Subject: Palletizing robot for carton lines

Hello,

We build packing lines, and need a four-axis palletizing robot arm to stack cartons that people now lift by hand. We would take 300 a year. We supply the gripper and the control cabinet, which holds the drives (400 V, three-phase).

The arm has to carry 25 kg, gripper included, at 1.8 m from its waist axis. Speeding up, the load presses on the tool flange with up to 500 N. Cartons measure up to 600 by 400 mm and must hang level everywhere. At 1.3 m out, the flange works from 0.3 to 1.3 m above the floor. We need 140° of waist swing and half a turn of the carton, each way. Speeds are at least 150°/s at the waist, 110°/s for the two arm movements and 250°/s for the carton. It should repeat within ±0.5 mm. Duty is six cartons a minute, two eight-hour shifts, 250 days a year.

Our plinth has four M20 anchors, 330 mm apart front to rear and 436 mm across. Two 16 mm locating pins stand 218 mm ahead of the waist axis, 324 mm apart. The base must fit within 600 mm square, and the arm may weigh 320 kg. The tool face is ISO 9409-1-80-6-M8. The gripper needs two 6 mm air lines at 6 bar. We want a single electrical plug at the base.

The halls are dry, but full of cardboard dust. When power fails, the load must not sink. After a year unplugged, the arm must still know its position. Moving cables should last three years. If the control fails, the arm must stop at the ends of its travel without its links striking each other.

We aim at a factory cost of €9,500 per arm, without cabinet and gripper. Processes and suppliers are up to you.

Regards

# The design

**Keeping 25 kg level without a motor for it**

The payload weighs 245 N, and 500 N is about twice that, so I size the links for 2 g. Reach and weight together decide most of the rest: whatever I hang on the arm's end, the shoulder has to lift.

A fifth drive at the wrist could keep the carton level. With a motor and reducer like those that turn the carton it would weigh about 6 kg, less than a linkage. But it adds a servo, a reducer and two more cables through the waist, and the level then depends on the control. At €9,500 I prefer two parallelograms. A lug on the turret and a triangular plate at the elbow have equal arms of 235 mm, joined by a 790 mm rod parallel to the lower arm. The plate's front arm and the wrist's ear are both 275 mm, joined by an 845 mm rod parallel to the forearm.

The forearm's motor could sit at the elbow. Servo and reducer weigh 9.5 + 13.1 = 22.6 kg, and with the lower arm 65° forward they would add 22.6 × 9.81 × 0.716 = 159 N m at the shoulder, almost as much as the payload's 176. So this motor stays at the shoulder too, on the far cheek, and works the forearm's tail through a 320 mm crank and a push rod. The forearm then keeps its angle when the lower arm moves.

With 790 mm to the elbow and 845 to the wrist, the flange axis reaches 180 + 716 + 845 + 155 = 1,896 mm. The control must keep the arms between 24° and 170° apart. The crank's line is 6° off the forearm's, so at 170° the push rod still has a lever of 320 × sin 164° = 88 mm. At a peak of 2,000 N m it carries 23 kN there. Nearer to straight, that force climbs steeply.

**Four drives**

Payload, wrist and forearm come to about 55 kg, or 390 N m at the shoulder. With lower arm and rods I estimate 560 N m. The forearm drive needs about 265 N m after the counterweight on the crank has taken its share. Both get the same 3 kW servo and 133:1 cycloidal reducer: 9.5 × 133 × 0.85 = 1,074 N m, of which the reducer's rating allows 1,000. The forearm is set to 800. The speed is 3,000/133 rpm, or 135°/s; the forearm is set to 123. One motor and one reducer type for two axes also helps the price.

Sixteen M8 screws clamp each shoulder reducer. At 20 kN each, a friction of 0.15 and a radius of 103 mm they hold 4,900 N m, against a peak of 2,500.

The waist turns about 200 kg m² at full reach, by estimate. A peak of 2,000 N m brings that to 175°/s (3.05 rad/s) in 0.3 s. A motor on the waist axis would block the way for the cables, so I take a hollow reducer and set the same 3 kW servo beside it, with an 18-tooth pinion on a 50-tooth gear. The motor rides on the output, so the ratio is 35.75 × 50/18 = 99.3, which gives 802 N m and 181°/s. The gears stand before the reducer: their 0.16 mm of backlash at a 50 mm radius becomes 0.17 mm at the tool. Behind it, it would be 6 mm. So hobbed, hardened flanks will do, without gear grinding.

A 25 kg carton of 600 by 400 mm has 1.1 kg m². The wrist reducer's 60 N m bring it to 300°/s in 0.1 s; its 750 W motor could give 120 N m.

Every motor has a brake. The shoulder's holds 16 × 133 = 2,100 N m before losses, well above 560.

**Iron below, aluminium above**

The base is of grey iron and the turret of ductile iron, where weight does little harm. The lower arm hangs on the near cheek alone, so a closed box ties both cheeks to the deck and rises behind the near one as a hollow pier.

Both arms, the rods, plate and wrist are of A356-T6. The forearm, with the parts it carries, weighs about 15.5 kg at 7 mm walls; in iron, even at 5 mm, it would be well over 20. The crank is of ductile iron: its weight lies on the balancing side, and the push rod bends it sideways.

At 300 a year I sand-cast all of these. The arms are closed hollow sections, which need sand cores, and a die would cost far more than a pattern. Casting asks for draft, rounded corners and openings for the cores: the forearm's core rests in its windows. Both eyes of each fork are finished in one set-up.

Nine passive pivots have pairs of taper roller bearings with lip seals and O-rings against the dust. Pins and shafts are turned from 42CrMo4 and ground, caps are turned from aluminium bar. Neighbouring rod eyes and bosses stand 2 mm apart, which keeps the side levers short.

**Ten lines through a turning waist**

Eight cables and two air hoses form a 30.5 mm trunk through the waist tube. If it were clamped at the deck, about 215 mm would take 155° of twist, or 720° a metre. Robot cable of the class I want stands 360°. So a bent steel mast carries the top clamp higher up: about 450 mm of free length gives 344° a metre, and 311° at the 140° asked for. Nothing grips the trunk in between, and it is greased.

At the base all motor and brake cores meet in one rectangular socket, set back in a bay. The encoders reach it through a small board, which feeds them from an 8.5 Ah cell when the cabinet is off.

**Where it stops when the control doesn't**

A dog under the turret meets a block on the base. The energy at full speed is ½ × 202 × 3.05² = 940 J, too much for a buffer only 20 mm high. I make the dog of mild S355, 28 mm across, so that it bends first: 28³/6 × 355/62 = 21 kN, rising as it hardens. It is then replaced, for which the turret must be lifted off. The shoulder has a lug with two polyurethane buffers, which stands in a gap in the arm's hub. Three more buffers guard the forearm and crank.

**Building and servicing it**

Base and waist reducer come first, then turret, mast and waist motor. The far reducer, crank and motor follow, then the near side with the lower arm. The forearm comes with its bearings fitted and is hung on a sleeve before its shaft goes through. Plate, rods and wrist come next, and the cables last, clamped with the waist at zero. One pin sets the zero of the first three axes, and a forked gauge that of the flange. The cell is changed from outside.

**Check against the brief**

- Payload: met by torque, 560 of 1,000 N m at the shoulder and 265 of 800 at the forearm, both estimates. The 500 N peaks add 255 N to the weight, which makes 743 of the peak 2,500 N m and 480 of 2,000. The forearm's strength is missed, since its margins are too thin; that of the other castings is to be tested.
- Reach: met, 1,896 mm against 1,800. At 1.3 m out the flange works from 0.11 to 1.43 m above the plinth's top, so the plinth may be up to 0.18 m high; the buyer must be asked.
- Level load: met by equal loop lengths; bearing play and bending to be tested.
- Swing: met, ±155° at the waist for 140°, and ±360° at the flange for 180°.
- Speeds: met, 175, 135, 123 and 300°/s against 150, 110, 110 and 250. Six cartons a minute is to be tested.
- Repeatability: to be tested.
- Plinth and tool face: anchors and tool face met, at 330 by 436 mm and six M8 on 80 mm. Both locating holes are round and 16 mm like the pins, so an error in the 324 mm between them would jam; one must become a slot. A plain 128 mm flange would suit only a gripper that centres in the 50 mm recess, so its front is turned down over 8 mm to the standard's 100 mm outer register. The zeroing gauge's slot lies behind that. The base measures 513 by 500 mm, within 600.
- Mass: met. I specify 282 of 320 kg, by my sum over the links; the first arm must be weighed.
- Single plug: met by the one socket.
- Air lines: met as far as the wrist, by two 6 mm hoses for 10 bar. They end above the turning flange, so the gripper's own hoses must follow its half turn.
- Dust: all pivots are sealed; to be tested.
- Power failure: met at rest, the brakes holding 2,100 N m against 560 and 265. The drop before they close must be measured with the buyer's drives.
- Position memory: met if the cell is changed every two years. It lasts 8.5 Ah / 0.4 mA = 2.4 years switched off, and two years of nights and weekends use 3.8 Ah. A year unplugged then takes 3.5 more, 7.3 of 8.5 Ah in all.
- Cable life: to be tested. The duty is 1.44 million cycles a year, and a rating of 5 million gives 3.5 years.
- Stops: missed at the flange, which has no hard stop, so a runaway there could wind up the gripper's hoses. It needs a trailing stop under the wrist, which cuts its ±360° but must leave the half turn each way. Its loose link has to be worked out, and so has a buffer for the carton's ½ × 1.1 × 5.24² = 15 J, about 5 J more from the motor's rotor (by estimate 1 kg cm² × 59² = 0.35 kg m²) and the drive's peak of 150 N m. To be tested on the other axes. Between the folded arms the buffer has only about 4° before crank and lower arm touch. Whether it stops the forearm in that space has to be worked out; if it doesn't, it must grow. A waist overrun costs a dog, a buffer and the work of lifting the turret. The dog's bend still needs a sum: the motor pushes on with 2,000 N m / 186 mm = 11 kN, and only 23 mm of dog overlap the block, which may have to be taller. A shoulder overrun may load the lug with about 45 kN. At one corner that comes close to the strength of grey iron, 200 to 250 MPa; the turret's ductile iron yields only at about 300, but the lug is still inspected afterwards.
- Cost: not costed; quotes must settle it before release. Sand castings, shared servos and reducers, the pinion's unground flanks and the missing fifth drive serve it.

The forearm has thin margins, and so would a turret of grey iron. At peak torque I estimate 186 MPa in the turret, against grey iron's strength of 200 to 250, and 163 MPa beside the forearm's cable window, against a yield of 165. Even for rare peaks that is too close, since a break drops the arm or its load. Fatigue at rated torque is as close: an estimated 58 MPa at the forearm's tail, against 60, and 69 MPa in the turret, against grey iron's 70 to 88. So the turret is cast in ductile iron EN-GJS-500-7, which costs more but yields only at about 300 MPa, 1.6 times the 186. In fatigue, at the same 0.35 of its strength, it stands 0.35 × 500 = 175 MPa. The forearm needs thicker walls at window and tail; how thick has to be worked out. All these places get strain gauges on the first arm.

The model that follows doesn't yet have the forearm's thicker walls, the flange's stop or the slot for the second locating pin. All three come before the release, and so does reading the gauges.

design.py (build123d, millimetres) builds the pieces and their assembly, and ends with product, the parts list, where each made piece names the folder of its shop programs. Its other words: bodies: what moves as one, the first standing still; joins: how the copies of a body hold; joints: a tree, each at 0 in the pose drawn; loops: pins that close a linkage; couples: gears, screws, belts and cables; cables: drawn only; order: each copy with the way it comes from, and how far; show: about six seconds of the product at work; stands: false if it is held, hung or bolted down; mounted: what a wall, door or bench holds; carries: the load of its use; yearly: how many are made in a year; spec: the ratings, loads, sizes and flows of such a product; drives: what moves each axis; tools: tool points with their payload; unit: two parts of one bought reducer or screw; tolerances: datums, sizes and fits that matter, by piece. Part 1 of 4:

FILE: design.py
"""Four-axis palletizing robot: 25 kg payload, 1.8 m reach, three parallelograms.

Each link is drawn flat: X along it, Y across it, Z along its pivots, measured from the arm's middle plane toward the near side.
"""

import math
from collections import defaultdict, namedtuple
from itertools import accumulate
from operator import mul

from build123d import *


# ---------------------------------------------------------------- skeleton
SHOULDER = (-180, 455)
ARM, ARM_ANGLE = 790, 61.5  # lower arm, push rod and rear rod
FOREARM, FOREARM_ANGLE = 845, 36  # forearm and front rod
CRANK, TAIL_ANGLE = 320, 6  # crank and forearm tail
LUG, LUG_ANGLE = 235, 27  # turret lug and the plate's rear arm
EAR, EAR_ANGLE = 275, 139  # wrist ear and the plate's front arm
TOOL_X, TOOL_Y = -155, -144  # flange face, from the wrist pivot
WAIST_RANGE, ARM_RANGE, FOREARM_RANGE, FLANGE_RANGE = 155, (60, 155), (-25, 62), 360


def polar(radius, angle, origin=(0, 0)):
    return (origin[0] + radius * math.cos(math.radians(angle)), origin[1] + radius * math.sin(math.radians(angle)))


CRANK_ANGLE = FOREARM_ANGLE + TAIL_ANGLE
ELBOW = polar(ARM, ARM_ANGLE, SHOULDER)
WRIST = polar(-FOREARM, FOREARM_ANGLE, ELBOW)
LUG_AT = polar(LUG, LUG_ANGLE, SHOULDER)
TAIL_AT, REAR_AT, EAR_AT = polar(CRANK, TAIL_ANGLE), polar(LUG, LUG_ANGLE), polar(EAR, EAR_ANGLE)

# ---------------------------------------------------------------- shop sizes
DRAFT = 1.5
LEAD, ROOT = 0.5, 0.4  # lead-in chamfer, and the eased root of a flange that lies in it
SLIP = 0.04  # off a spigot's diameter
CLOSE = 0.02  # off a motor's or reducer's pilot (h6 in H7), and off a seat on which a bearing slides (g6)
PLAY = 0.1  # on a milled bore that takes a bought reducer
PITCH = {3: 0.5, 4: 0.7, 5: 0.8, 6: 1, 8: 1.25, 10: 1.5, 12: 1.75}
CLEAR = {3: 3.4, 4: 4.5, 5: 5.5, 6: 6.6, 8: 9, 10: 11, 12: 13.5}
SINK = {4: 8, 5: 10, 6: 11, 8: 14.5, 10: 17.5, 12: 20}
HEADS = {3: (5.5, 2.5), 4: (7, 3), 5: (8.5, 4), 6: (10, 5), 8: (13, 6), 10: (16, 8), 12: (18, 10)}  # ISO 4762 head and key
WASHER_D, WASHER_T = 16, 2  # captive on an M8 screw
Dowel = namedtuple("Dowel", "d length lead proud")  # ISO 8734
FLANGE_DOWEL, DOWEL, STOP_DOWEL = Dowel(6, 16, 1.2, 7), Dowel(8, 20, 1.6, 8), Dowel(12, 40, 2.5, 17)
DOWEL_SLOT = 2  # a dowel that only clocks stands in a slot, this much longer than wide toward the register
STOP_POSITION = 0.02  # zone for the holes of the stop's two dowels, which share the blow
REAM_STOCK = 0.3
STANDING = (Align.CENTER, Align.CENTER, Align.MIN)
EYE = "eye"  # in an outline: it wraps a circle here; other entries are corners with their radius

# ---------------------------------------------------------------- passive pivots, insides
# ISO 355 taper roller bearing with the room for its cage, DIN 3760 seal, DIN 981 nut, DIN 5406 washer, then cap and pin head with their screw circles
Series = namedtuple("Series", "name bore od width cup cage seal seal_od nut_od nut washer cap cap_pcd head head_pcd head_screws")
TabWasher = namedtuple("TabWasher", "ring od tab reach")
SMALL = Series("32005", 25, 47, 15, 11.5, 44, 30, 42, 38, 7, TabWasher(32, 42, 5, 2), 70, 59, 58, 45, 6)
MEDIUM = Series("32006", 30, 55, 17, 13, 52, 38, 50, 45, 7, TabWasher(38, 49, 5, 2.5), 78, 67, 72, 60, 6)
LARGE = Series("32008", 40, 68, 19, 14.5, 65, 50, 62, 58, 9, TabWasher(50, 62, 6, 2.5), 92, 81, 72, 60, 12)
SEAL_W, SEAL_ROOM, INSET, EDGE = 7, 9, 2, 0.3  # the inner rings' backs lie SEAL_ROOM and INSET inside the eye's faces
WASHER, NUT_PITCH, RELIEF_W, RELIEF_DEEP = 1.25, 1.5, 3, 1.1
TAB_PLAY, TAB_SLOT_DEEP, TAB_RUN_OUT = 0.5, 3, 4  # flat-bottomed keyway for the washer's tab
SPACER_WALL, SPACER_COLLAR = 3.5, 16
CENTRE_DEEP = 5
CAP_H, CAP_ROOM, HEAD_H, CAP_SCREWS, CAP_SINK = 12, 10, 8, 6, 4.5
# Each cap seats on its eye's face, which takes the screws' preload; the outer spacer is faced to leave 0 to 0.02 between spigot and cup
CUP_FIT = 0.04  # off the bore of a bearing's cup (P7)
CORD, GLAND_W, GLAND_DEEP = 1.5, 1.2, 2.4  # O-ring under each cap
FACE_GLAND = 1.6  # squeezes an O-ring of 2 mm cord by a fifth
GAP, GRIP = 2, 26  # between two links; thickness of a boss that carries a pin
SMALL_EYE, MEDIUM_EYE, PLATE_HUB, ELBOW_HUB, WRIST_HUB = 44, 48, 80, 97, 107
# A fork's shaft is screwed to one cheek by its head, and to the other by a flanged sleeve, whose inner end is faced to suit the fork
ELBOW_FLANGE, ELBOW_FLANGE_T, ELBOW_FLANGE_PCD, ELBOW_FLANGE_SINK = 114, 10, 96, 6.5
WRIST_FLANGE_T, WRIST_FLANGE_RECESS, WRIST_FLANGE_SEAT = 12, 7, 92  # sunk under the far cap, whose screws hold both
LINE_BORE, LINE_RELIEF = 146, 1.5  # both eyes are bored in one stroke from the sleeve's seat; what lies beyond, under the head, is relieved

# ---------------------------------------------------------------- levels across the arm
DRIVE_Z = 84  # faces of lower arm and crank toward their reducers, and the outside of the fork
FORK_Z, ELBOW_HUB_Z, WRIST_HUB_Z = 56, 52, 57
PLATE_Z = 161  # outer face of the plate's bosses and of the turret lug
FRONT_ROD_Z = PLATE_Z - GRIP - GAP - SMALL_EYE / 2
REAR_ROD_Z = PLATE_Z + GAP + MEDIUM_EYE / 2
WRIST_Z = FRONT_ROD_Z - SMALL_EYE / 2 - GAP
CRANK_Z, TAIL_Z = -26, 44
PUSH_FACE_Z = CRANK_Z - GRIP
PUSH_ROD_Z = PUSH_FACE_Z - GAP - MEDIUM_EYE / 2

# ---------------------------------------------------------------- servos and reducers
Servo = namedtuple("Servo", "square flange pilot pilot_h pcd screw body length cap cap_h shaft shaft_l key_l")
BIG = Servo(130, 14, 110, 5, 145, 8, 122, 155, 58, 24, 22, 45, 25)
LITTLE = Servo(80, 8, 70, 3, 90, 5, 77, 100, 44, 24, 19, 32, 20)
KEY, KEY_DEEP, KEY_HUB = 6, 3.5, 2.8  # DIN 6885
POWER_PLUG, ENCODER_PLUG = (23, 106, 28), (17, 141, 52)  # coupling thread, place along the motor, stand-off of the cable
WRIST_PLUG, WRIST_ENCODER_PLUG = (15, 112, 26), (12, 112, 26)  # two sizes, so that power and encoder leads can't be swapped
PLUG_TAIL, SOCKET_H, WRIST_PLUG_Y = 24, 10, 11

RING_D, RING_Z, DRUM_Z = 240, 157, 90  # shoulder drum
FAR_DRUM_Z = 100  # the push rod passes inside it at full stretch
DRUM_FACE = RING_Z - 0.5  # under the reducer's flange, so that the screws clamp the reducer
RV_FLANGE, RV_FLANGE_T, RV_BODY, RV_SPIGOT, RV_OUT, RV_NOSE = 222, 24, 190, 6, 160, 6
RV_PCD, RV_SCREWS = 206, 16
RV_OUT_PCD, RV_OUT_SCREWS, RV_RATIO = 124, 12, 133
RV_KEEP_PCD, RV_KEEP_SINK = 209, 6  # four screws keep the reducer in its drum while the motor flange is off
RIM_T, CONE_D, CONE_TOP_D, CONE_H, PAD_H, PAD, GREASE_R = 22, 183, 174, 43, 50, 134, 77  # motor flange
RIM_SINK, RIM_PILOT, MOTOR_GLAND = 10, RV_SPIGOT + 1.5, BIG.pilot + 5.6
# Grease goes in at the motor flange, through the reducer into a room in the link, and out by a plug in the hub's rim
Outlet = namedtuple("Outlet", "rim angle z")
ARM_OUTLET, CRANK_OUTLET, GREASE_ROOM = Outlet(86.5, 135, 62), Outlet(91.5, 195, -70), 84
RV_WAY, RV_WAY_PCD = 14, 64  # the open way past the reducer's crankshafts

COLLAR_D, COLLAR_Z, WELL_Z, WELL_FLOOR = 266, 132, 106, 12
WAIST_FLANGE, WAIST_FLANGE_T, WAIST_PCD, WAIST_SCREWS = 250, 20, 233, 14
WAIST_BODY, WAIST_OUT, WAIST_TOP, WAIST_OUT_PCD, WAIST_OUT_SCREWS, WAIST_RATIO = 200, 184, 184, 160, 6, 36.75
MODULE, PINION_TEETH, WHEEL_TEETH, WHEEL_Z, WHEEL_W = 2, 18, 50, 206, 22
PINION_BACKLASH, WHEEL_BACKLASH = 0.12, 0.04  # off the teeth; together they allow 0.22 of centre error and run-out
STEADY_BORE, STEADY_OD, STEADY_W, STEADY_Z = 65, 85, 10, 233  # bearing 6813
TUBE_D, TUBE_BORE, TUBE_Z, TUBE_SEAT, TUBE_SEAL_OD, TUBE_WAY = 50, 44, (92, 264), 14, 68, 56
BUSH_BORE, BUSH_D, BUSH_LIP, BUSH_L = 41, 49, 5, 20  # in each mouth of the tube
MOTOR_ANGLE, PEDESTAL_Z, PEDESTAL, PINION_WAY = -47, 356, 124, 46
NEEDLE_BORE, NEEDLE_OD, NEEDLE_W, NEEDLE_Z = 45, 52, 20, 256  # bearing HK4520, which takes the tooth force off the motor's shaft
MOTOR_AT = polar(MODULE * (PINION_TEETH + WHEEL_TEETH) / 2, MOTOR_ANGLE)
PINION_Z, PINION_W, PINION_HUB, PINION_STEM, PINION_BORE_L, PINION_SINK = WHEEL_Z - 2, WHEEL_W + 4, NEEDLE_BORE, 28, 33, 50
PINION_NECK, PINION_DRILL, PINION_SEAT = 24, 21.8, PEDESTAL_Z - BIG.shaft_l - PINION_Z
RUN_OUT_D, RUN_OUT_W, KEYWAY_END = 29, 4, PINION_SEAT + 5  # groove at the foot of the pinion's keyway

HAND_FLANGE, HAND_FLANGE_T, HAND_PCD, HAND_SCREWS, HAND_SEAT_Y = 132, 20, 119, 16, -82  # wrist reducer
HAND_BODY, HAND_BODY_H, HAND_OUT, HAND_OUT_L, HAND_OUT_PCD, HAND_RATIO = 104, 26, 86, 39, 66, 59
ADAPTER_D, ADAPTER_H, ADAPTER_PCD = 103.5, 26, 94
ADAPTER_PILOT, ADAPTER_PILOT_H = 80, 3  # centres it in the reducer itself
TOOL_D, TOOL_T, TOOL_NOSE, TOOL_SINK = 128, 27, 4, 10
TOOL_PCD, TOOL_RECESS, TOOL_RECESS_DEEP, TOOL_DOWEL = 80, 50, 6, 8  # ISO 9409-1-80-6-M8
TOOL_REGISTER, TOOL_REGISTER_L = 100, 8  # its outer register (h8); the zeroing slot starts behind it

# ---------------------------------------------------------------- base
BASE, BASE_D, BASE_H, BASE_WALL, FOOT_H, FOOT_IN, RIB = 500, 464, 115, 8, 22, 108, 12
BASE_FLAT, BOX_X, BOX_W = 198, 262, 256
PANEL_X, PANEL_SINK = 226, 3  # the connector plate stands back in a bay, which guards the socket and its lever
EARTH_AT, OUTER_EARTH = (5, -178), (116, 107)
BASE_ROOF, EARTH_PAD, EARTH_Z = BASE_WALL + 2, 20, 101  # the pad under the roof is milled and masked from the paint
HAUNCH_R = (130, 164)  # between these the roof thickens to the floor of the reducer's well
DRAIN_AT, DRAIN_Z, DRAIN_SUMP, DRAIN_RIB = (-90, 26), 100, 11, 22  # grease way from under the reducer to the front
BASE_CLAMP_R, BASE_CLAMP_Z, BASE_CLAMPS = 150, 74, {"J1": -80, "J2": -140, "J3": 125, "J4": 65}
ANCHOR, ANCHOR_D, ANCHOR_SEAT, ANCHOR_SINK, LOCATOR, LOCATOR_D = (165, 218), 22, 38, 2, (-218, 162), 16
HATCH, HATCH_R, HATCH_Z, HATCH_DEEP = (196, 68), 11, 52, 14
PANEL, PANEL_R, PANEL_T = (228, 94), 10, 2
PANEL_SEAT = (PANEL[0] + 2, PANEL[1] + 2)
PANEL_SCREWS = [(x, y) for x in (-106, 0, 106) for y in (-40, 40)]
# Heavy rectangular connector of size 24 B (EN 175301-801): bulkhead housing with one lever, and a frame of six modules
SOCKET_AT, SOCKET_CUT, SOCKET_R, SOCKET_SCREWS = (-25, 12), (112, 35), 2, [(x, y) for x in (-65, 65) for y in (-16, 16)]
SOCKET_FLANGE, SOCKET_FLANGE_T, SOCKET_BODY, SOCKET_HIGH, SOCKET_DEEP = (140, 43), 4, 120, 29, 12
MODULE_SIZE, MODULES = (14.6, 34.2), ("encoders", "blank", "J2", "J1", "J3", "J4")
BOARD, BOARD_T, BOARD_AT, BOARD_HOLES, STANDOFF = (124, 24), 1.6, (-25, -21), [(x, y) for x in (-58.5, 58.5) for y in (-8, 8)], 10
BOARD_ROW, BOARD_INLET, BOARD_PLUGS = -4.5, (54, 0), {"J2": -39, "J1": -21.5, "encoders": 0, "J3": 21.5, "J4": 39}
BATTERY_AT, BATTERY_SCREWS, AIR_PORTS, AIR_PORT_D = (70, -14), 42, [(58, 17), (82, 17)], 12
BATTERY_D, BATTERY_L, BATTERY_CAP = 31, 54, 8  # holder for an IEC R14 (C) cell
STOP_X, STOP, STOP_SCREWS, STOP_SEAT_Z, BUFFER_Z = 186, (56, 50, 42), 30, BASE_H + 2, 27
STOP_BOSS, STOP_BOSS_Z, STOP_DOWELS = (120, -38, 224, 38), 87, [(0, -12), (0, 12)]  # under the roof; the dowels take the blow
# An overrun at full speed bends the mild steel dog below its thick shank, at 21 to 43 kN, and it is then replaced
DOG_D, DOG_L = 28, 74  # below the turret
DOG_Z, DOG_SHANK, DOG_SEAT, DOG_BLOCK, DOG_BLOCK_Z, DOG_SCREW, DOG_THREAD = 210, 34, 66, 68, 286, 8, 14
WAIST_BUFFER = (30, 20)
# Buffers of the arm. Two under the forearm meet the lower arm at 23 and 171 degrees between the arms; one on the deck meets the crank 1.5 degrees past its range
ARM_BUFFER, BUFFER_WELL, DECK_BUFFER = (40, 30), 50, (86, 38)
FOLD_BUFFER, TAIL_BUFFER = (-165, 28, 0), (250, 26, -12)  # seat and lean
FOLD_LAND, FOLD_LAND_Z = [(655, 12, 3), (663, 53, 4), (597, 78, 3)], 28  # on the fork's floor
# The shoulder's stop is a lug on the near drum with a buffer on each flank. It stands in a gap in the rim of the lower arm's hub, whose ends meet the buffers just past J2's range
ARM_STOP_ANGLE, ARM_STOP_SPREAD, ARM_STOP_R, ARM_STOP_Z = 292, 34, 110, 60  # the lug's middle, and from it to each buffer's face
ARM_STOP_SEAT, ARM_STOP_TIP, ARM_STOP_THREAD, ARM_STOP_DRILLED, ARM_OVERRUN, ARM_HUB_D = 50, 38, 13, 19, 1.5, 174
ARM_GAP = (ARM_STOP_ANGLE - ARM_STOP_SPREAD - ARM_RANGE[1] - ARM_OVERRUN, ARM_STOP_ANGLE + ARM_STOP_SPREAD - ARM_RANGE[0] + ARM_OVERRUN)

# ---------------------------------------------------------------- turret
DISC_D, DISC_Z, DECK_D, DECK_Z, DECK_WALL, HUB_R = 336, (178, 215), 296, 268, 9, 95
CHEEK_Z, CHEEK_T, CHEEK_FOOT, CHEEK_ROOT, CHEEK_EDGE = 155, 17, 210, 186, 12
FAR_CHEEK = [(27, CHEEK_ROOT, 14), (8, 400, 200), (*SHOULDER, 118, EYE), (-246, CHEEK_FOOT, 75), (-100, CHEEK_FOOT, 40), (-56, CHEEK_ROOT, 14)]
NEAR_CHEEK = [(37, CHEEK_ROOT, 14), (14, 370, 900), (*LUG_AT, 14, EYE), (-75, 562, 150), *FAR_CHEEK[2:]]
# A closed box ties the cheeks to the deck, and rises behind the near cheek as a hollow pier under the drum that carries the arm
PIER_X, PIER_Z, PIER_WALL, PIER_R, YOKE_FOOT, YOKE_RIB, YOKE_RIB_Z = -42, DRUM_Z, 14, 16, CHEEK_FOOT + 3, 9, 200
YOKE = [(0, YOKE_FOOT, 14), (0, DECK_Z, 14), (PIER_X, DECK_Z, 12), (PIER_X, 450, 40), (*SHOULDER, 115, EYE), (-243, YOKE_FOOT, 72)]
PIER_WINDOW = 34
CROSS_RIBS, CROSS_RIB_Z = [(-50, 20), (20, 14)], 186  # place and thickness; they tie both cheeks to the hub's foot, and the first runs on up the pier's rear wall
LUG_RIB = [(-72, 508, 4), (*LUG_AT, 21, EYE), (-66, 565, 120), (-140, 571, 4)]
ZERO_EARS, GROMMET_AT, GROMMET_D = [(2, 141), (65, 131)], (-143, 309), 32
# Two threads in each cheek, before and behind the centre of mass, take a pair of transport brackets
LIFT_THREAD, LIFT_HOLES = 12, [(-94, 250), (-14, 250)]
GROMMET_LIP, CONDUIT_D, CONDUIT_BORE, POWER_RISE, SIGNAL_DROP = 4, 25, 20, 3.5, 5
CONDUIT_END = (SHOULDER[0], SHOULDER[1] - BIG.body / 2 - POWER_PLUG[2] - POWER_RISE)
CONDUIT_SHIFT = math.dist(GROMMET_AT, CONDUIT_END)
NIPPLE_AT, VENT_AT, TURRET_CLAMP = (0, 52), (-33, 42), (-152, 0)
DECK_CLAMP = (GROMMET_AT[0], 64)  # for J3's cables
# A mast between the waist motor and the lower arm holds the top of the cables' twisting length. Its foot lies in a seat on the deck, and above its knee it leans toward the waist axis
MAST_AT, MAST_Z, MAST_SINK, MAST_PAD_RIM = (-45, -30), DECK_Z + 6, 2, 4
MAST_W, MAST_T, MAST_R, MAST_BEND, MAST_FOOT, MAST_SCREWS = 24, 6, 6, 8, 48, [(0, 20), (0, 38)]
MAST_KNEE, MAST_LEAN, MAST_L = 20, 3, 218
MAST_SEAT, MAST_SEAT_AT = (MAST_W + 0.4, MAST_FOOT + MAST_T + 1), (MAST_AT[0], MAST_AT[1] + (MAST_FOOT - MAST_T) / 2)
GUIDE_AT, LOW_CLAMP_AT, TOP_CLAMP_AT = 58, 90, 208  # along the mast, from its knee
TRUNK_D, TRUNK_CLAMP_D, TRUNK_CLAMP_H, GUIDE_BORE, GUIDE_D = 30.5, 38, 28, 35, 42  # all ten lines run there as one trunk
# Zeroing: a pin through the turret sets the waist straight, the lower arm upright and the forearm level; a forked gauge in two slots sets the flange
ZERO_PIN, WAIST_ZERO, CRANK_ZERO, ZERO_SLOT, ZERO_SLOT_IN, ZERO_SLOT_ANGLE = 6, polar(157, 50), (142, -16), 8, 3, 90 + 180 / HAND_SCREWS
ZERO_BOSS, ZERO_BOSS_Z, ZERO_POST_Z = 20, 224, DISC_Z[0] - 4  # on the skirt's open rear ledge, over a post on the base
FAR_EAR = polar(CRANK_ZERO[0], CRANK_ZERO[1] + TAIL_ANGLE)

# ---------------------------------------------------------------- links
ARM_OUTLINE = [(0, 0, 120, EYE), (175, -28, 200), (400, -28, 2000), (630, -40, 1000), (728, -40, 30), (ARM, 0, 64, EYE), (700, 97, 150), (170, 94, 500)]
ARM_ROOM = [(40, -45, 10), (175, -20, 200), (400, -20, 2000), (505, -24, 20), (520, -16, 20), (578, -19, 20), (592, -27, 20), (688, -31, 8),
            (582, 87, 12), (170, 86, 500), (48, 81, 10)]
ARM_FLARE = [(250, 2), (590, -82)]  # the far face runs out to the fork
ARM_Z, ARM_WALL, ARM_PARTING, FOOT_ROOM_D, FOOT_ROOM_Z = 82, 8, 40, 184, 36
FORK_BOSS, FORK_FLOOR = 84, [(730, -62), (575, 111)]
PLUGS, PLUG_D, PLUG_HOLE, PLUG_SINK = [(315, 33), (520, 33)], 48, 44, 3
PLUG_L, PLUG_NECK, BARB = 10, 6, 0.35
ARM_WINDOW = ((500, 33), (555, 33), 26)
CLAMP_H, CLAMP_D, CLAMP_W, CLAMP_BOSS, PAIR_D, BUNDLE_D = 22, 25, 14, 18, 17, 15.7  # lined clamps, closed on a motor's two cables or on the wrist's four lines
HARNESS_Z, HARNESS_RUN = -ARM_Z - CLAMP_H, ((570, 33), (740, 5))  # along the far face
BRACKETS, BRACKET, BRACKET_T, BRACKET_HOLE = [(189, -37, 40), (614, -43, 56)], (26, 26, 19), 2, (7, 13)
GUARD_X, GUARD_Y, GUARD, GUARD_SCREWS = 690, -37.5, (104, 40, 8, 19), (-28, 6)
GUARD_R, GUARD_FLOOR, GUARD_SEAT, BRACKET_SEAT = 5, 4, (108, 44, 7), 50

FOREARM_OUTLINE = [(-FOREARM, 0, 45, EYE), (-775, -17, 120), (-480, 26, 1500), (-105, 26, 100), (0, 0, 53, EYE), (52, 57, 8), (*polar(2.5, 75, TAIL_AT), 42.5, EYE),
                   (170, 151, 60), (-90, 150, 2000), (-450, 126, 2500)]
FOREARM_ROOM = [(-792, -8, 6), (-480, 33, 1500), (-215, 33, 20), (-198, 43, 20), (-65, 43, 40), (-10, 82, 40), (125, 88, 60), (220, 50, 8),
                (262, 41, 8), (262, 96, 8), (168, 144, 50), (-90, 143, 2000), (-450, 119, 2500), (-792, 48, 6)]
FOREARM_Z, FOREARM_WALL = 40, 7
FOREARM_SLOTS = [((-175, 87), (-175, 87), 20), ((-346, 78), (-428, 71), 15), ((-617, 47), (-665, 38), 11)]
FOREARM_WINDOWS = [((-178, 92), (-178, 92), 28), ((-346, 80), (-436, 73), 25), ((-617, 49), (-715, 42), 20), ((15, 105), (75, 105), 18)]
FOREARM_CLAMPS = [(15, 105), (-715, 46)]  # on the near wall, each behind a window
FOREARM_MOUTH = [(-850, 37, 3), (-700, 37, 3), (-700, 90, 3), (-850, 90, 3)]  # cable way through the top wall
MOUTH_Z = 13
SADDLE_R, SADDLE_Z, SADDLE_ARC = 37, 30, 100  # the mouth's floor runs on round the nose as a flared groove, on which the harness unrolls
DRESS_HOLE = (-355, 24, 12)  # M6 in the underside, for the gripper's lines

CRANK_OUTLINE = [(0, 0, 90, EYE), (200, -66, 300), (365, -42, 100), (530, -42, 15), (530, 44, 15), (404, 66, 10), (150, 4, 90)]
CRANK_HUB_D, CRANK_T = 184, 24
WEIGHT_FOOT = [(361, -45, 5), (470, -54, 5), (470, 58, 5), (404, 65, 5)]
WEIGHT_OUTLINE = [(420, -80, 16), (630, -55, 20), (637, -4, 90), (624, 48, 20), (462, 59, 16), (420, 24, 16)]
WEIGHT_T, WEIGHT_FOOT_T, WEIGHT_SCREWS = 56, 22, [(x, y) for x in (450, 505) for y in (-20, 22)]
FOOT_SCREWS, FOOT_SINK = [(410, 53), (428, 52)], 4
WEIGHT_DOWEL, WEIGHT_DOWEL_SPAN, WEIGHT_DOWEL_ANGLE = (392, -24), 128, 11
WEIGHT_SLOT = polar(WEIGHT_DOWEL_SPAN, WEIGHT_DOWEL_ANGLE, WEIGHT_DOWEL)
WEIGHT_DOWELS = [WEIGHT_DOWEL, WEIGHT_SLOT]

PUSH_OUTLINE = [(0, 0, 39, EYE), (150, -119, 110), (645, -119, 110), (ARM, 0, 39, EYE), (640, -22, 200), (150, -22, 200)]
PUSH_RECESS = [(62, -48, 8), (154, -103, 94), (641, -103, 94), (730, -48, 8), (722, -6, 8), (643, -38, 200), (147, -38, 200), (70, -6, 8)]
PUSH_T, PUSH_WEB = 38, 14
Rod = namedtuple("Rod", "length width thick recess web")
REAR_ROD, FRONT_ROD = Rod(ARM, 56, 28, 36, 8), Rod(FOREARM, 46, 26, 27, 8)
EYE_RIM = 2  # an eye is this much larger across than its cap

PLATE_OUTLINE = [(0, 0, 49, EYE), (120, 33, 500), (*REAR_AT, 37, EYE), (*EAR_AT, 31, EYE), (-105, 63, 400)]
PLATE_WEB, PLATE_WINDOW = (142, 158), (1, 101, 83, 39, -7)  # window: centre, half axes, lean
PLATE_HUB_D, PLATE_PARTING = 100, 148

WRIST_FLOOR = (-68, -52)
WRIST_OUTLINE = [(0, 0, 42, EYE), (-62, 44, 70), (-145, 124, 200), (*EAR_AT, 31, EYE), (-225, 138, 40), (-208, WRIST_FLOOR[0], 8), (-53, WRIST_FLOOR[0], 30)]
WRIST_FAR_OUTLINE = [(0, 0, 42, EYE), (-110, -32, 60), (-208, -40, 8), *WRIST_OUTLINE[-2:]]
WRIST_WINDOW = [(-194, 116, 9), (-187, -48, 6), (-134, -48, 14), (-66, 6, 10)]
WRIST_BOSS_D, HOSE_PORTS = 140, [(-70, 46), (-70, 28)]
WRIST_CLAMP, WRIST_CLAMP_ANGLE = (-90, 56), 115  # behind the near cheek's strut


# ================================================================ shapes that many pieces share
def outline(nodes, inset=0):
    """A face bounded by tangent lines and arcs, counter-clockwise through rounded corners and round eyes."""
    wraps = [node[2] if EYE in node else 0 for node in nodes]
    headings = []
    for a, b, ra, rb in zip(nodes, [*nodes[1:], nodes[0]], wraps, [*wraps[1:], wraps[0]]):
        headings.append(math.degrees(math.atan2(b[1] - a[1], b[0] - a[0]) + math.asin((ra - rb) / math.dist(a[:2], b[:2]))))
    arcs = []
    for node, wrap, before, after in zip(nodes, wraps, [headings[-1], *headings], headings):
        run = node[2] * abs(math.tan(math.radians(after - before) / 2))
        ends = (polar(wrap, before - 90, node), polar(wrap, after - 90, node)) if wrap else (polar(-run, before, node), polar(run, after, node))
        arcs.append((polar(inset, before + 90, ends[0]), polar(inset, after + 90, ends[1]), polar(1, before)))
    with BuildSketch() as sketch:
        with BuildLine():
            for (start, end, way), following in zip(arcs, [*arcs[1:], arcs[0]]):
                TangentArc(start, end, tangent=way)
                Line(end, following[0])
        make_face()
    return sketch.face()


def box_nodes(x0, y0, x1, y1, radius):
    return [(x0, y0, radius), (x1, y0, radius), (x1, y1, radius), (x0, y1, radius)]


def slab(nodes, z0, z1, parting=None, edges=(0, 0), draft=DRAFT):
    """An outline cast between two levels, drafted away from the parting, with its lower and upper edges rounded."""
    parting = (z0 + z1) / 2 if parting is None else parting
    sections = [outline(nodes, abs(z - parting) * math.tan(math.radians(draft))).moved(Pos(0, 0, z)) for z in sorted({z0, parting, z1})]
    with BuildPart() as body:
        loft(sections, ruled=True)
        for end, radius in zip((0, -1), edges):
            if radius:
                fillet(body.faces().sort_by(Axis.Z)[end].edges(), radius)
    return body.part


def prism(nodes, z0, z1, inset=0):
    """An outline between two levels, where a core forms it."""
    with BuildPart() as body:
        extrude(outline(nodes, inset).moved(Pos(0, 0, z0)), amount=z1 - z0, dir=(0, 0, 1))
    return body.part


def turned(profile):
    """A half section of (radius, z) points, revolved about Z."""
    with BuildPart() as body:
        with BuildSketch(Plane.XZ):
            Polygon(*profile, align=None)
        revolve(axis=Axis.Z)
    return body.part


def boss(at, d, z0, z1, parting=None):
    """A round cast boss, d across where it is nearest the parting."""
    parting = (z0 + z1) / 2 if parting is None else min(max(parting, z0), z1)
    wall = [(d / 2 - abs(z - parting) * math.tan(math.radians(DRAFT)), z) for z in sorted({z0, parting, z1})]
    return turned([(0, z0), *wall, (0, z1)]).moved(Pos(*at))


def opening(slot, z0, z1, parting):
    """A cast hole or slot: its two centres and its radius."""
    a, b, radius = slot
    return boss(a, 2 * radius, z0, z1, parting) if a == b else slab([(*a, radius, EYE), (*b, radius, EYE)], z0, z1, parting)


def ring_profile(bore, od, z0, z1, edge=0.3):
    r, big = bore / 2, od / 2
    return [(r + edge, z0), (big - edge, z0), (big, z0 + edge), (big, z1 - edge), (big - edge, z1), (r + edge, z1), (r, z1 - edge), (r, z0 + edge)]


def on(at, z, side=1):
    """A place on a face at level z that looks up (1) or down (-1)."""
    return Pos(*at, z) * Rot(0 if side > 0 else 180, 0, 0)


def circle(pcd, count, start=0):
    return [polar(pcd / 2, start + 360 * k / count) for k in range(count)]


def stepped_bore(*steps, through=False):
    """A bore of (diameter, depth) steps under a face, each with its lead-in; a third figure gives another size of it."""
    profile, top = [(0, 0)], 0
    for d, depth, *other in steps:
        lead = other[0] if other else LEAD
        profile += [(d / 2 + lead, -top), (d / 2, -top - lead), (d / 2, -depth)]
        top = depth
    if through:
        profile[-1:] = [(d / 2, LEAD - top), (d / 2 + LEAD, -top)]
    return turned([*profile, (0, -top)])


def tapped(m, depth, pitch=None, drilled=None, point=140):
    """A thread under a face; its tap drill goes three pitches deeper unless told otherwise."""
    pitch = pitch or PITCH[m]
    core, drilled = round(m - pitch, 1) / 2, drilled or depth + 3 * pitch
    return turned([(0, 0), (m / 2, 0), (m / 2, -depth), (core, -depth), (core, -drilled), (0, -drilled - core * math.tan(math.radians(90 - point / 2)))])


def plain_hole(d, depth):
    return turned([(0, 0), (d / 2, 0), (d / 2, -depth), (0, -depth)])


def sunk_hole(m, sink, depth, across=None):
    r = (across or SINK[m]) / 2
    return turned([(0, 0), (r, 0), (r, -sink), (CLEAR[m] / 2, -sink), (CLEAR[m] / 2, -depth), (0, -depth)])


def reamed_hole(d, depth):
    r, core, drilled = d / 2, (d - REAM_STOCK) / 2, depth + 1.5
    return turned([(0, 0), (r + LEAD, 0), (r, -LEAD), (r, -depth), (core, -depth), (core, -drilled), (0, -drilled - core * math.tan(math.radians(20)))])


def dowel_hole(dowel, holds=False):
    """In the piece that holds the dowel, where it bottoms, or in the one that goes over it."""
    return reamed_hole(dowel.d, 1 + (dowel.length - dowel.proud - dowel.lead if holds else dowel.proud))


def dowel_slot(dowel, angle):
    """In the piece that goes over a clocking dowel: close across, and free along this angle."""
    with BuildPart() as slot:
        for across, depth, taper in ((dowel.d + SLIP, dowel.proud + 1, 0), (dowel.d + SLIP + 2 * LEAD, LEAD, 45)):
            with BuildSketch(-Plane.XY):
                SlotCenterToCenter(DOWEL_SLOT, across, rotation=-angle)
            extrude(amount=depth, taper=taper)
    return slot.part


def zero_slot(rim, depth):
    """A notch in a rim of this diameter."""
    with BuildPart() as slot:
        with BuildSketch():
            SlotCenterPoint(polar(rim / 2 + 1, -ZERO_SLOT_ANGLE), polar(rim / 2 - ZERO_SLOT_IN, -ZERO_SLOT_ANGLE), ZERO_SLOT)
        extrude(amount=-depth)
    return slot.part


def cut(tool, face=Location(), points=((0, 0),)):
    """Takes the tool's shape out of the part being built, at each point of a face."""
    add([tool.moved(face * Pos(*point)) for point in points], mode=Mode.SUBTRACT)


def blend(casting, radius, where=lambda at: True):
    """Fillets the sharp inside corners of the casting being built."""
    sides = defaultdict(list)
    for face in casting.faces():
        for edge in face.edges():
            if edge.length > 1e-6 and where(edge @ 0.5):
                sides[edge].append(face.normal_at(edge @ 0.5))
    fillet([edge for edge, normals in sides.items() if normals[0].cross(normals[-1]).dot(edge % 0.5) < -0.25], radius)


def face_at(shape, place):
    """The flat face nearest to a place, in its level and looking its way."""
    way = place.z_axis.direction
    level = [f for f in shape.faces().filter_by(GeomType.PLANE) if f.normal_at().dot(way) > 0.9999 and abs((f.center() - place.position).dot(way)) < 0.01]
    return min(level, key=lambda f: (f.center() - place.position).length)


def break_rims(piece, faces):
    """Chamfers the outer edges of machined faces of the piece being built."""
    chamfer([edge for place in faces for edge in face_at(piece, place).outer_wire().edges()], LEAD)


def break_mouths(piece, place):
    """Chamfers the mouths of the screw and dowel holes round the middle of a face of the piece being built."""
    chamfer([edge for wire in face_at(piece, place).inner_wires() for edge in wire.edges() if (edge.arc_center - place.position).length > edge.radius], LEAD)


def cut_bearing_seat(series, face, width):
    """O-ring gland, bearing bore, room for the cage, seal bore and cap threads, all from the cap's side."""
    shoulder = width - SEAL_ROOM - (series.width - series.cup)
    cut(stepped_bore((series.od + 2 * GLAND_W, GLAND_DEEP), (series.od - CUP_FIT, shoulder), (series.cage, width - SEAL_ROOM + LEAD, EDGE), (series.seal_od, width), through=True), face)
    cut(tapped(4, 11), face, circle(series.cap_pcd, CAP_SCREWS))


def cut_pin_seat(series, face, grip=GRIP):
    """A pin's bore, and the threads for its head."""
    cut(stepped_bore((series.seal, grip), through=True), face)
    cut(tapped(4, 15), face, circle(series.head_pcd, series.head_screws))


def cut_fork_seat(series, face, width):
    """The bore through both cheeks, from the shaft's head to the sleeve's seat, and the threads for the head."""
    cut(stepped_bore((series.seal + LINE_RELIEF, width - LINE_BORE, EDGE), (series.seal, width, EDGE), through=True), face)
    cut(tapped(4, 15), face, circle(series.head_pcd, series.head_screws))


def outlet_face(outlet):
    return Rot(0, 0, outlet.angle) * Pos(outlet.rim, 0, outlet.z) * Rot(0, 90, 0)


def cut_grease_way(seat, outlet):
    """The room behind a shoulder reducer's output, and the way from it between two screws to the plug."""
    cut(plain_hole(GREASE_ROOM, abs(seat.position.Z - outlet.z) + 6), seat)
    cut(tapped(10, 11, pitch=1, drilled=outlet.rim - GREASE_ROOM / 2 + 2), outlet_face(outlet))


def gear_face(teeth, backlash):
    """Involute teeth of 20 degrees, the first centred on +X."""
    pitch_r, pressure = MODULE * teeth / 2, math.radians(20)
    base_r, root_r, tip_r = pitch_r * math.cos(pressure), pitch_r - 1.25 * MODULE, pitch_r + MODULE

    def half(radius):
        roll = math.acos(min(base_r / radius, 1))
        return math.degrees((math.pi * MODULE / 2 - backlash) / (2 * pitch_r) + math.tan(pressure) - pressure - math.tan(roll) + roll)

    first = max(base_r, root_r)
    radii = [first + (tip_r - first) * k / 4 for k in range(5)]
    with BuildSketch() as sketch:
        with BuildLine():
            for k in range(teeth):
                middle = 360 * k / teeth
                for side in (-1, 1):
                    Spline(*[polar(r, middle + side * half(r)) for r in radii])
                    if first > root_r:
                        Line(polar(root_r, middle + side * half(first)), polar(first, middle + side * half(first)))
                ThreePointArc(*[polar(tip_r, middle + side * half(tip_r)) for side in (-1, 0, 1)])
                ThreePointArc(*[polar(root_r, middle + turn) for turn in (half(first), 180 / teeth, 360 / teeth - half(first))])
        make_face()
    return sketch.face()


SIDE = Plane.XZ.location  # the links' plane, as it stands in the robot
PANEL_FACE = Plane((PANEL_X, 0, HATCH_Z), (0, 1, 0), (1, 0, 0)).location
DRAIN_FACE = Plane((3.5 - BASE_FLAT, DRAIN_AT[1], DRAIN_Z), z_dir=(-1, 0, 0)).location
WRIST_CLAMP_FACE = on(WRIST_CLAMP, WRIST_Z - GRIP + 2, -1) * Rot(0, 0, -WRIST_CLAMP_ANGLE)
OUTER_EARTH_FACE = Plane((BOX_X - 5, *OUTER_EARTH), z_dir=(1, 0, 0)).location
ORIGIN = (0, 0)
RV_HOLES = circle(RV_PCD, RV_SCREWS, 180 / RV_SCREWS)
JACKING_HOLES = circle(RV_PCD, 2, 135)
RV_KEEP_HOLES = circle(RV_KEEP_PCD, 4)
RV_OUT_HOLES = circle(RV_OUT_PCD, RV_OUT_SCREWS)
RV_DOWEL_AT, WAIST_DOWEL_AT, HAND_DOWEL_AT = polar(RV_OUT_PCD / 2, 180 / RV_OUT_SCREWS), polar(WAIST_OUT_PCD / 2, 180), polar(HAND_OUT_PCD / 2, 220)
WAIST_HOLES = circle(WAIST_PCD, WAIST_SCREWS)
WAIST_OUT_HOLES = circle(WAIST_OUT_PCD, WAIST_OUT_SCREWS, MOTOR_ANGLE + 180 / WAIST_OUT_SCREWS)
HAND_HOLES, HAND_OUT_HOLES, ADAPTER_HOLES = circle(HAND_PCD, HAND_SCREWS), circle(HAND_OUT_PCD, 6, 15), circle(ADAPTER_PCD, 4)
ELBOW_FLANGE_HOLES = circle(ELBOW_FLANGE_PCD, 6, 30)
BIG_HOLES, LITTLE_HOLES = circle(BIG.pcd, 4, 45), circle(LITTLE.pcd, 4, 45)
ANCHORS = [(i * ANCHOR[0], k * ANCHOR[1]) for i in (-1, 1) for k in (-1, 1)]
LOCATORS = [(LOCATOR[0], k * LOCATOR[1]) for k in (1, -1)]
BASE_CLAMP_HOLES = [polar(BASE_CLAMP_R, angle) for angle in BASE_CLAMPS.values()]
STOP_HOLES = [(k * STOP_SCREWS / 2, 0) for k in (-1, 1)]
CLAMP_HOLES = [tuple(a + (b - a) * share for a, b in zip(*HARNESS_RUN)) for share in (0.4, 0.85)]
BATTERY_HOLES = [(k * BATTERY_SCREWS / 2, 0) for k in (-1, 1)]
# Machined faces whose rims a hand meets
BASE_FACES = [on(ORIGIN, 0, -1), on(ORIGIN, COLLAR_Z), on((STOP_X, 0), STOP_SEAT_Z)]
TURRET_FACES = [SIDE * on(LUG_AT, PLATE_Z), SIDE * on(LUG_AT, PLATE_Z - GRIP, -1), on(MOTOR_AT, PEDESTAL_Z)]
ARM_FACES = [on(ORIGIN, DRIVE_Z), on((ARM, 0), -DRIVE_Z, -1)]
FOREARM_FACES = [on(ORIGIN, ELBOW_HUB_Z), on(ORIGIN, ELBOW_HUB_Z - ELBOW_HUB, -1), on((-FOREARM, 0), WRIST_HUB_Z), on((-FOREARM, 0), WRIST_HUB_Z - WRIST_HUB, -1),
                 on(TAIL_AT, TAIL_Z), on(TAIL_AT, PUSH_FACE_Z, -1)]
CRANK_FACES = [on(ORIGIN, CRANK_Z), on(ORIGIN, -DRIVE_Z, -1)]
PLATE_FACES = [on(ORIGIN, DRIVE_Z + GAP + PLATE_HUB), on(ORIGIN, DRIVE_Z + GAP, -1), *[face for at in (REAR_AT, EAR_AT) for face in (on(at, PLATE_Z), on(at, PLATE_Z - GRIP, -1))]]
HAND_SEAT = Pos(TOOL_X, HAND_SEAT_Y) * Rot(90, 0, 0)
WRIST_FACES = [on(ORIGIN, WRIST_Z), on(EAR_AT, WRIST_Z), on(EAR_AT, WRIST_Z - GRIP, -1), HAND_SEAT]


# ================================================================ castings
def base_rib():
    """A gusset from the drum's top down to the edge of a foot, lying along X."""
    with BuildPart() as rib:
        add(slab(box_nodes(170, -RIB / 2, BASE / 2 - 2, RIB / 2, 4), FOOT_H - 6, BASE_H - 2, FOOT_H - 6, draft=1))
        with BuildSketch(Plane.XZ):
            Polygon((BASE / 2 - 2, FOOT_H - 4), (BASE / 2 + 5, BASE_H), (196, BASE_H), align=None)
        extrude(amount=RIB, both=True, mode=Mode.SUBTRACT)
        fillet(max(rib.faces(), key=lambda f: f.normal_at().X * f.normal_at().Z).edges().sort_by(SortBy.LENGTH)[-2:], 3)
    return rib.part


def drum(wall, rear, top):
    """Round at the sides and flat in front, with the connector box behind."""
    side = BOX_W / 2 - wall
    with BuildPart() as body:
        add(slab([(0, 0, BASE_D / 2 - wall, EYE), (BASE_FLAT - wall, -side, 15), (rear, -side, 11), (rear, side, 11), (BASE_FLAT - wall, side, 15)], 0, top, 0))
        add(slab(box_nodes(wall - BASE_FLAT, -BASE, BASE, BASE, 10), 0, top, 0), mode=Mode.INTERSECT)
        fillet(body.faces().sort_by(Axis.Z)[-1].edges(), 5)
    return body.part


def connector_bay():
    side = BOX_W / 2 - BASE_WALL
    return slab(box_nodes(PANEL_X + PANEL_SINK, -side, BOX_X + 30, side, 9), 0, BASE_H - BASE_ROOF - 2, 0, (0, 5))

def base_casting():
    half, rib_y = BASE / 2, FOOT_IN + RIB / 2 + 2
    with BuildPart() as base:
        add(drum(0, BOX_X, BASE_H))
        with PolarLocations(0, 4):
            add(slab(box_nodes(FOOT_IN, FOOT_IN, half, half, 8)[:2] + [(half, half, 22), (FOOT_IN, half, 8)], 0, FOOT_H, 0, (0, 4)))
            with Locations((0, rib_y), (0, -rib_y)):
                add(base_rib())
        add(boss(ORIGIN, COLLAR_D, BASE_H, COLLAR_Z, 0))
        fillet([e for e in base.edges().filter_by(GeomType.CIRCLE) if abs(e.radius - COLLAR_D / 2) < 0.01], 6)
        add(slab(box_nodes(STOP_X - 31, -28, STOP_X + 31, 28, 5), BASE_H, STOP_SEAT_Z, BASE_H))
        add(boss(WAIST_ZERO, ZERO_BOSS, BASE_H, ZERO_POST_Z, BASE_H))
        blend(base, 4, lambda at: math.dist((at.X, at.Y), WAIST_ZERO) < ZERO_BOSS / 2 + 0.1)
        # Open underside, with the reducer's well hanging in it
        cut(drum(BASE_WALL, PANEL_X - BASE_WALL, BASE_H - BASE_ROOF))
        cut(connector_bay())
        floor, (root, toe) = WELL_Z - WELL_FLOOR, HAUNCH_R
        add(turned([(0, floor), (root, floor), (toe, BASE_H - BASE_ROOF), (0, BASE_H - BASE_ROOF)]))
        blend(base, 5, lambda at: at.Z < WELL_Z and math.hypot(at.X, at.Y) < toe + 1)
        roof, (drain_x, drain_y) = BASE_H - BASE_ROOF + 1, DRAIN_AT
        add(slab(box_nodes(*STOP_BOSS, 10), STOP_BOSS_Z, roof, roof, (4, 0)))
        add(slab(box_nodes(5 - BASE_FLAT, drain_y - DRAIN_RIB / 2, drain_x + DRAIN_RIB / 2, drain_y + DRAIN_RIB / 2, 5), DRAIN_Z - DRAIN_RIB / 2, roof, roof, (4, 0)))
        add([boss(at, CLAMP_BOSS, BASE_CLAMP_Z, roof, roof) for at in BASE_CLAMP_HOLES])
        add(boss(EARTH_AT, EARTH_PAD, EARTH_Z, roof, roof))
        blend(base, 3, lambda at: any(math.dist((at.X, at.Y), middle) < EARTH_PAD / 2 for middle in (EARTH_AT, *BASE_CLAMP_HOLES)))
    return base.part


def make_base():
    with BuildPart() as base:
        add(base_casting())
        break_rims(base, BASE_FACES)
        well = COLLAR_Z - WELL_Z
        cut(stepped_bore((WAIST_BODY + PLAY, well), (TUBE_SEAL_OD, well + SEAL_W + 1), (TUBE_WAY, well + WELL_FLOOR)), on(ORIGIN, COLLAR_Z))
        cut(tapped(10, 23), on(ORIGIN, COLLAR_Z), WAIST_HOLES)
        cut(plain_hole(10, STOP_SEAT_Z - STOP_BOSS_Z), on((STOP_X, 0), STOP_SEAT_Z), STOP_HOLES)
        cut(dowel_hole(STOP_DOWEL, holds=True), on((STOP_X, 0), STOP_SEAT_Z), STOP_DOWELS)
        cut(reamed_hole(ZERO_PIN, 12), on(WAIST_ZERO, ZERO_POST_Z))
        cut(plain_hole(5, BASE_H - EARTH_Z), on(EARTH_AT, BASE_H))
        for at in BASE_CLAMP_HOLES:
            cut(tapped(6, 10), on(at, BASE_CLAMP_Z, -1))
        cut(plain_hole(DRAIN_SUMP, WELL_Z - DRAIN_Z + 5), on(DRAIN_AT, WELL_Z))
        cut(plain_hole(16, 2), DRAIN_FACE * Pos(0, 0, 2))
        cut(tapped(10, 11, pitch=1, drilled=DRAIN_AT[0] - DRAIN_FACE.position.X), DRAIN_FACE)
        cut(stepped_bore((ANCHOR_SEAT, ANCHOR_SINK), (ANCHOR_D, FOOT_H)), on(ORIGIN, FOOT_H), ANCHORS)
        cut(stepped_bore((LOCATOR_D, FOOT_H)), on(ORIGIN, FOOT_H), LOCATORS)
        with BuildSketch(Plane(PANEL_FACE)):
            RectangleRounded(*HATCH, HATCH_R)
        extrude(amount=-HATCH_DEEP, mode=Mode.SUBTRACT)
        with BuildSketch(Plane(PANEL_FACE)):
            RectangleRounded(*PANEL_SEAT, PANEL_R + 1)
        extrude(amount=BOX_X - PANEL_X, mode=Mode.SUBTRACT)
        cut(tapped(5, 12), PANEL_FACE, PANEL_SCREWS)
        cut(plain_hole(SINK[6], 5), OUTER_EARTH_FACE * Pos(0, 0, 5))
        cut(tapped(5, 13), OUTER_EARTH_FACE)
    return base.part


def zero_ear(x, y):
    return [(SHOULDER[0] + k * x, SHOULDER[1] + k * y, radius, EYE) for k, radius in ((0.7, 22), (1, 12))]


def arm_stop_seat(side):
    """A buffer's place on the shoulder's stop: in front (-1) or behind (1)."""
    return Pos(*SHOULDER, ARM_STOP_Z) * Rot(0, 0, ARM_STOP_ANGLE + side * ARM_STOP_SPREAD) * Pos(ARM_STOP_R, -side * ARM_BUFFER[1]) * Rot(-side * 90, 0, 0)


def arm_stop():
    corners = [(arm_stop_seat(side) * Pos(out * ARM_STOP_SEAT / 2, 0)).position for side, out in ((-1, -1), (-1, 1), (1, 1), (1, -1))]
    return prism([(at.X, at.Y, 3) for at in corners], ARM_STOP_TIP, DRUM_Z).moved(SIDE)


def turret_cheek(side):
    """One cheek with its shoulder drum and zeroing ears; the near one carries the rod lug."""
    def levels(a, b):
        return *sorted((side * a, side * b)), side * a

    with BuildPart() as cheek:
        add(slab(NEAR_CHEEK if side > 0 else FAR_CHEEK, *levels(CHEEK_Z - CHEEK_T, CHEEK_Z), (0, CHEEK_EDGE)[::side]))
        add(boss(SHOULDER, RING_D + 4, *levels(DRUM_Z if side > 0 else FAR_DRUM_Z, DRUM_FACE)))
        blend(cheek, 5, lambda at: abs(at.Z) < CHEEK_Z - CHEEK_T + 0.1)
        if side > 0:
            add(slab(LUG_RIB, *levels(CHEEK_Z - CHEEK_T + 2, PLATE_Z - 1), (0, 3)))
            cut(plain_hole(RING_D + 6, 10), on(SHOULDER, DRUM_FACE + 10))
            add(boss(LUG_AT, MEDIUM.cap, *levels(PLATE_Z - GRIP, PLATE_Z)))
            for ear in ZERO_EARS:
                add(slab(zero_ear(*ear), *levels(DRUM_Z, DRUM_Z + 14), (0, 3)))
            blend(cheek, 5, lambda at: at.Z < DRUM_Z + 15)
        else:
            add(slab(zero_ear(*FAR_EAR), *levels(FAR_DRUM_Z + 4, CHEEK_Z - CHEEK_T + 1)))
    return cheek.part.moved(SIDE)


def turret_yoke(wall=0):
    """The box between the cheeks with its pier; with a wall, the room inside them."""
    inner = CHEEK_Z - CHEEK_T
    half, pier = (inner, PIER_Z + PIER_WALL) if wall else (inner + 2, PIER_Z)
    with BuildPart() as yoke:
        add(prism(YOKE, -half, half, wall).moved(SIDE))
        cut(prism(box_nodes(-pier, DECK_Z - wall, inner + 1 + 3 * wall, 3 * DECK_Z, PIER_R + wall), -DISC_D, DISC_D), Plane.YZ.location)
        if wall:
            cut(plain_hole(RING_D + 6, CHEEK_Z), SIDE * on(SHOULDER, CHEEK_Z))
    return yoke.part


def turret_room():
    """The hollow of skirt, box and pier, open below and at the pier's window; ribs lead the pier's walls to the hub"""
    (low, ledge), rim, deck, roof = DISC_Z, DISC_D / 2, DECK_D / 2, DECK_Z - DECK_WALL
    with BuildPart() as room:
        add(turned([(0, low), (rim - 9, low), (rim - 9, ledge - 9), (deck - 7, ledge - 9), (deck - 9, roof), (0, roof)]))
        fillet([e for e in room.edges().filter_by(GeomType.CIRCLE) if e.center().Z > low], 4)
        Box(DISC_D, 2 * CHEEK_Z - 18, 4 * DECK_Z, mode=Mode.INTERSECT)
        add(turret_yoke(DECK_WALL))
        cut(turned([(0, low), (HUB_R + 6, low), (HUB_R + 6, low + 14), (HUB_R, low + 20), (HUB_R, DECK_Z), (0, DECK_Z)]))
        cut(plain_hole(PINION_WAY + 18, DECK_Z), on(MOTOR_AT, DECK_Z))
        cut(dog_block())
        cut(plain_hole(ARM_BUFFER[0], 24), on(DECK_BUFFER, DECK_Z))
        with BuildSketch(Plane.XY.offset(YOKE_RIB_Z)):
            with Locations(*[(PIER_X, side * (PIER_Z + PIER_WALL / 2)) for side in (1, -1)]):
                Rectangle(DISC_D, YOKE_RIB + 1, align=(Align.MAX, Align.CENTER))
        extrude(amount=DECK_Z + PIER_R - YOKE_RIB_Z, mode=Mode.SUBTRACT)
        with BuildSketch(Plane.XY.offset(CROSS_RIB_Z)):
            for x, thick in CROSS_RIBS:
                with Locations((x, 0)):
                    Rectangle(thick, DISC_D)
        extrude(amount=SHOULDER[1] + RING_D / 2 - CROSS_RIB_Z, mode=Mode.SUBTRACT)
        add(ring(0, PIER_WINDOW, ARM_STOP_TIP - 1, PIER_Z + PIER_WALL + 1).moved(SIDE * Pos(*GROMMET_AT)))
    return room.part


def dog_block():
    return slab(box_nodes(-STOP_X - DOG_BLOCK / 2, -DOG_BLOCK / 2, 14 - DECK_D / 2, DOG_BLOCK / 2, 22), DOG_Z, DOG_BLOCK_Z, DOG_Z, (0, 3))


def turret_casting():
    low, ledge = DISC_Z
    rim, deck = DISC_D / 2, DECK_D / 2
    with BuildPart() as turret:
        with BuildSketch(Plane.XZ) as section:
            Polygon((0, low), (rim, low), (rim, ledge), (deck + 2, ledge), (deck, DECK_Z), (0, DECK_Z), align=None)
            fillet([v for v in section.vertices() if v.X > 1 and v.Y > low + 1], 7)
        revolve(axis=Axis.Z)
        Box(DISC_D + 2, 2 * CHEEK_Z, 4 * DECK_Z, mode=Mode.INTERSECT)
        add([turret_cheek(1), turret_cheek(-1), turret_yoke()])
        # The shoulder's stop, clear of the reducer's bore
        add(arm_stop())
        blend(turret, 10, lambda at: abs(at.Y + DRUM_Z) < 0.1 and math.dist((at.X, at.Z), polar(ARM_STOP_R, ARM_STOP_ANGLE, SHOULDER)) < ARM_STOP_SEAT + 10)
        cut(plain_hole(RV_BODY + 2, DRUM_Z), SIDE * on(SHOULDER, DRUM_Z))
        add(dog_block())
        add(boss(DECK_CLAMP, CLAMP_BOSS, DECK_Z, GROMMET_AT[1] - CLAMP_H, DECK_Z))
        blend(turret, 1.5, lambda at: math.dist((at.X, at.Y), DECK_CLAMP) < CLAMP_BOSS / 2 + 0.1)
        # Ribbed pedestal of the waist motor
        with Locations((*MOTOR_AT, DECK_Z)):
            Cylinder(54, PEDESTAL_Z - DECK_Z, align=STANDING)
        with BuildSketch(Plane.XY.offset(PEDESTAL_Z)):
            with Locations(MOTOR_AT):
                RectangleRounded(PEDESTAL, PEDESTAL, 11)
        extrude(amount=-14)
        with BuildSketch(Plane.XY.offset(PEDESTAL_Z)):
            with Locations(MOTOR_AT):
                for turn in (45, 135):
                    SlotCenterToCenter(BIG.pcd, 17, rotation=turn)
        extrude(amount=DECK_Z - PEDESTAL_Z - 8)
        # Cable niche, hollow skirt and gear room
        cut(plain_hole(TUBE_D + 10, PEDESTAL_Z - 14 - DECK_Z), on(ORIGIN, PEDESTAL_Z - 14))
        cut(turret_room())
        add(boss(WAIST_ZERO, ZERO_BOSS, low, ZERO_BOSS_Z, low))
        cut(boss(ORIGIN, 130, low, STEADY_Z - 1, low))
        blend(turret, 3, lambda at: abs(at.Z + DECK_WALL - DECK_Z) < 0.1 and abs(math.hypot(at.X, at.Y) - HUB_R) < 0.1)
        blend(turret, 3, lambda at: abs(at.Z - DECK_Z) < 0.1 and math.dist((at.X, at.Y), MOTOR_AT) < BIG.pcd / 2 + 10)
        # The mast's pad keeps its threads out of the gear room
        x, y = [size / 2 + MAST_PAD_RIM for size in MAST_SEAT]
        add(slab(box_nodes(-x, -y, x, y, MAST_R + MAST_PAD_RIM), DECK_Z, MAST_Z + MAST_SINK, DECK_Z, (0, 1.5)).moved(Pos(*MAST_SEAT_AT)))
        blend(turret, 3, lambda at: abs(at.Z - DECK_Z) < 0.1 and math.dist((at.X, at.Y), MAST_SEAT_AT) < math.hypot(x, y))
    return turret.part
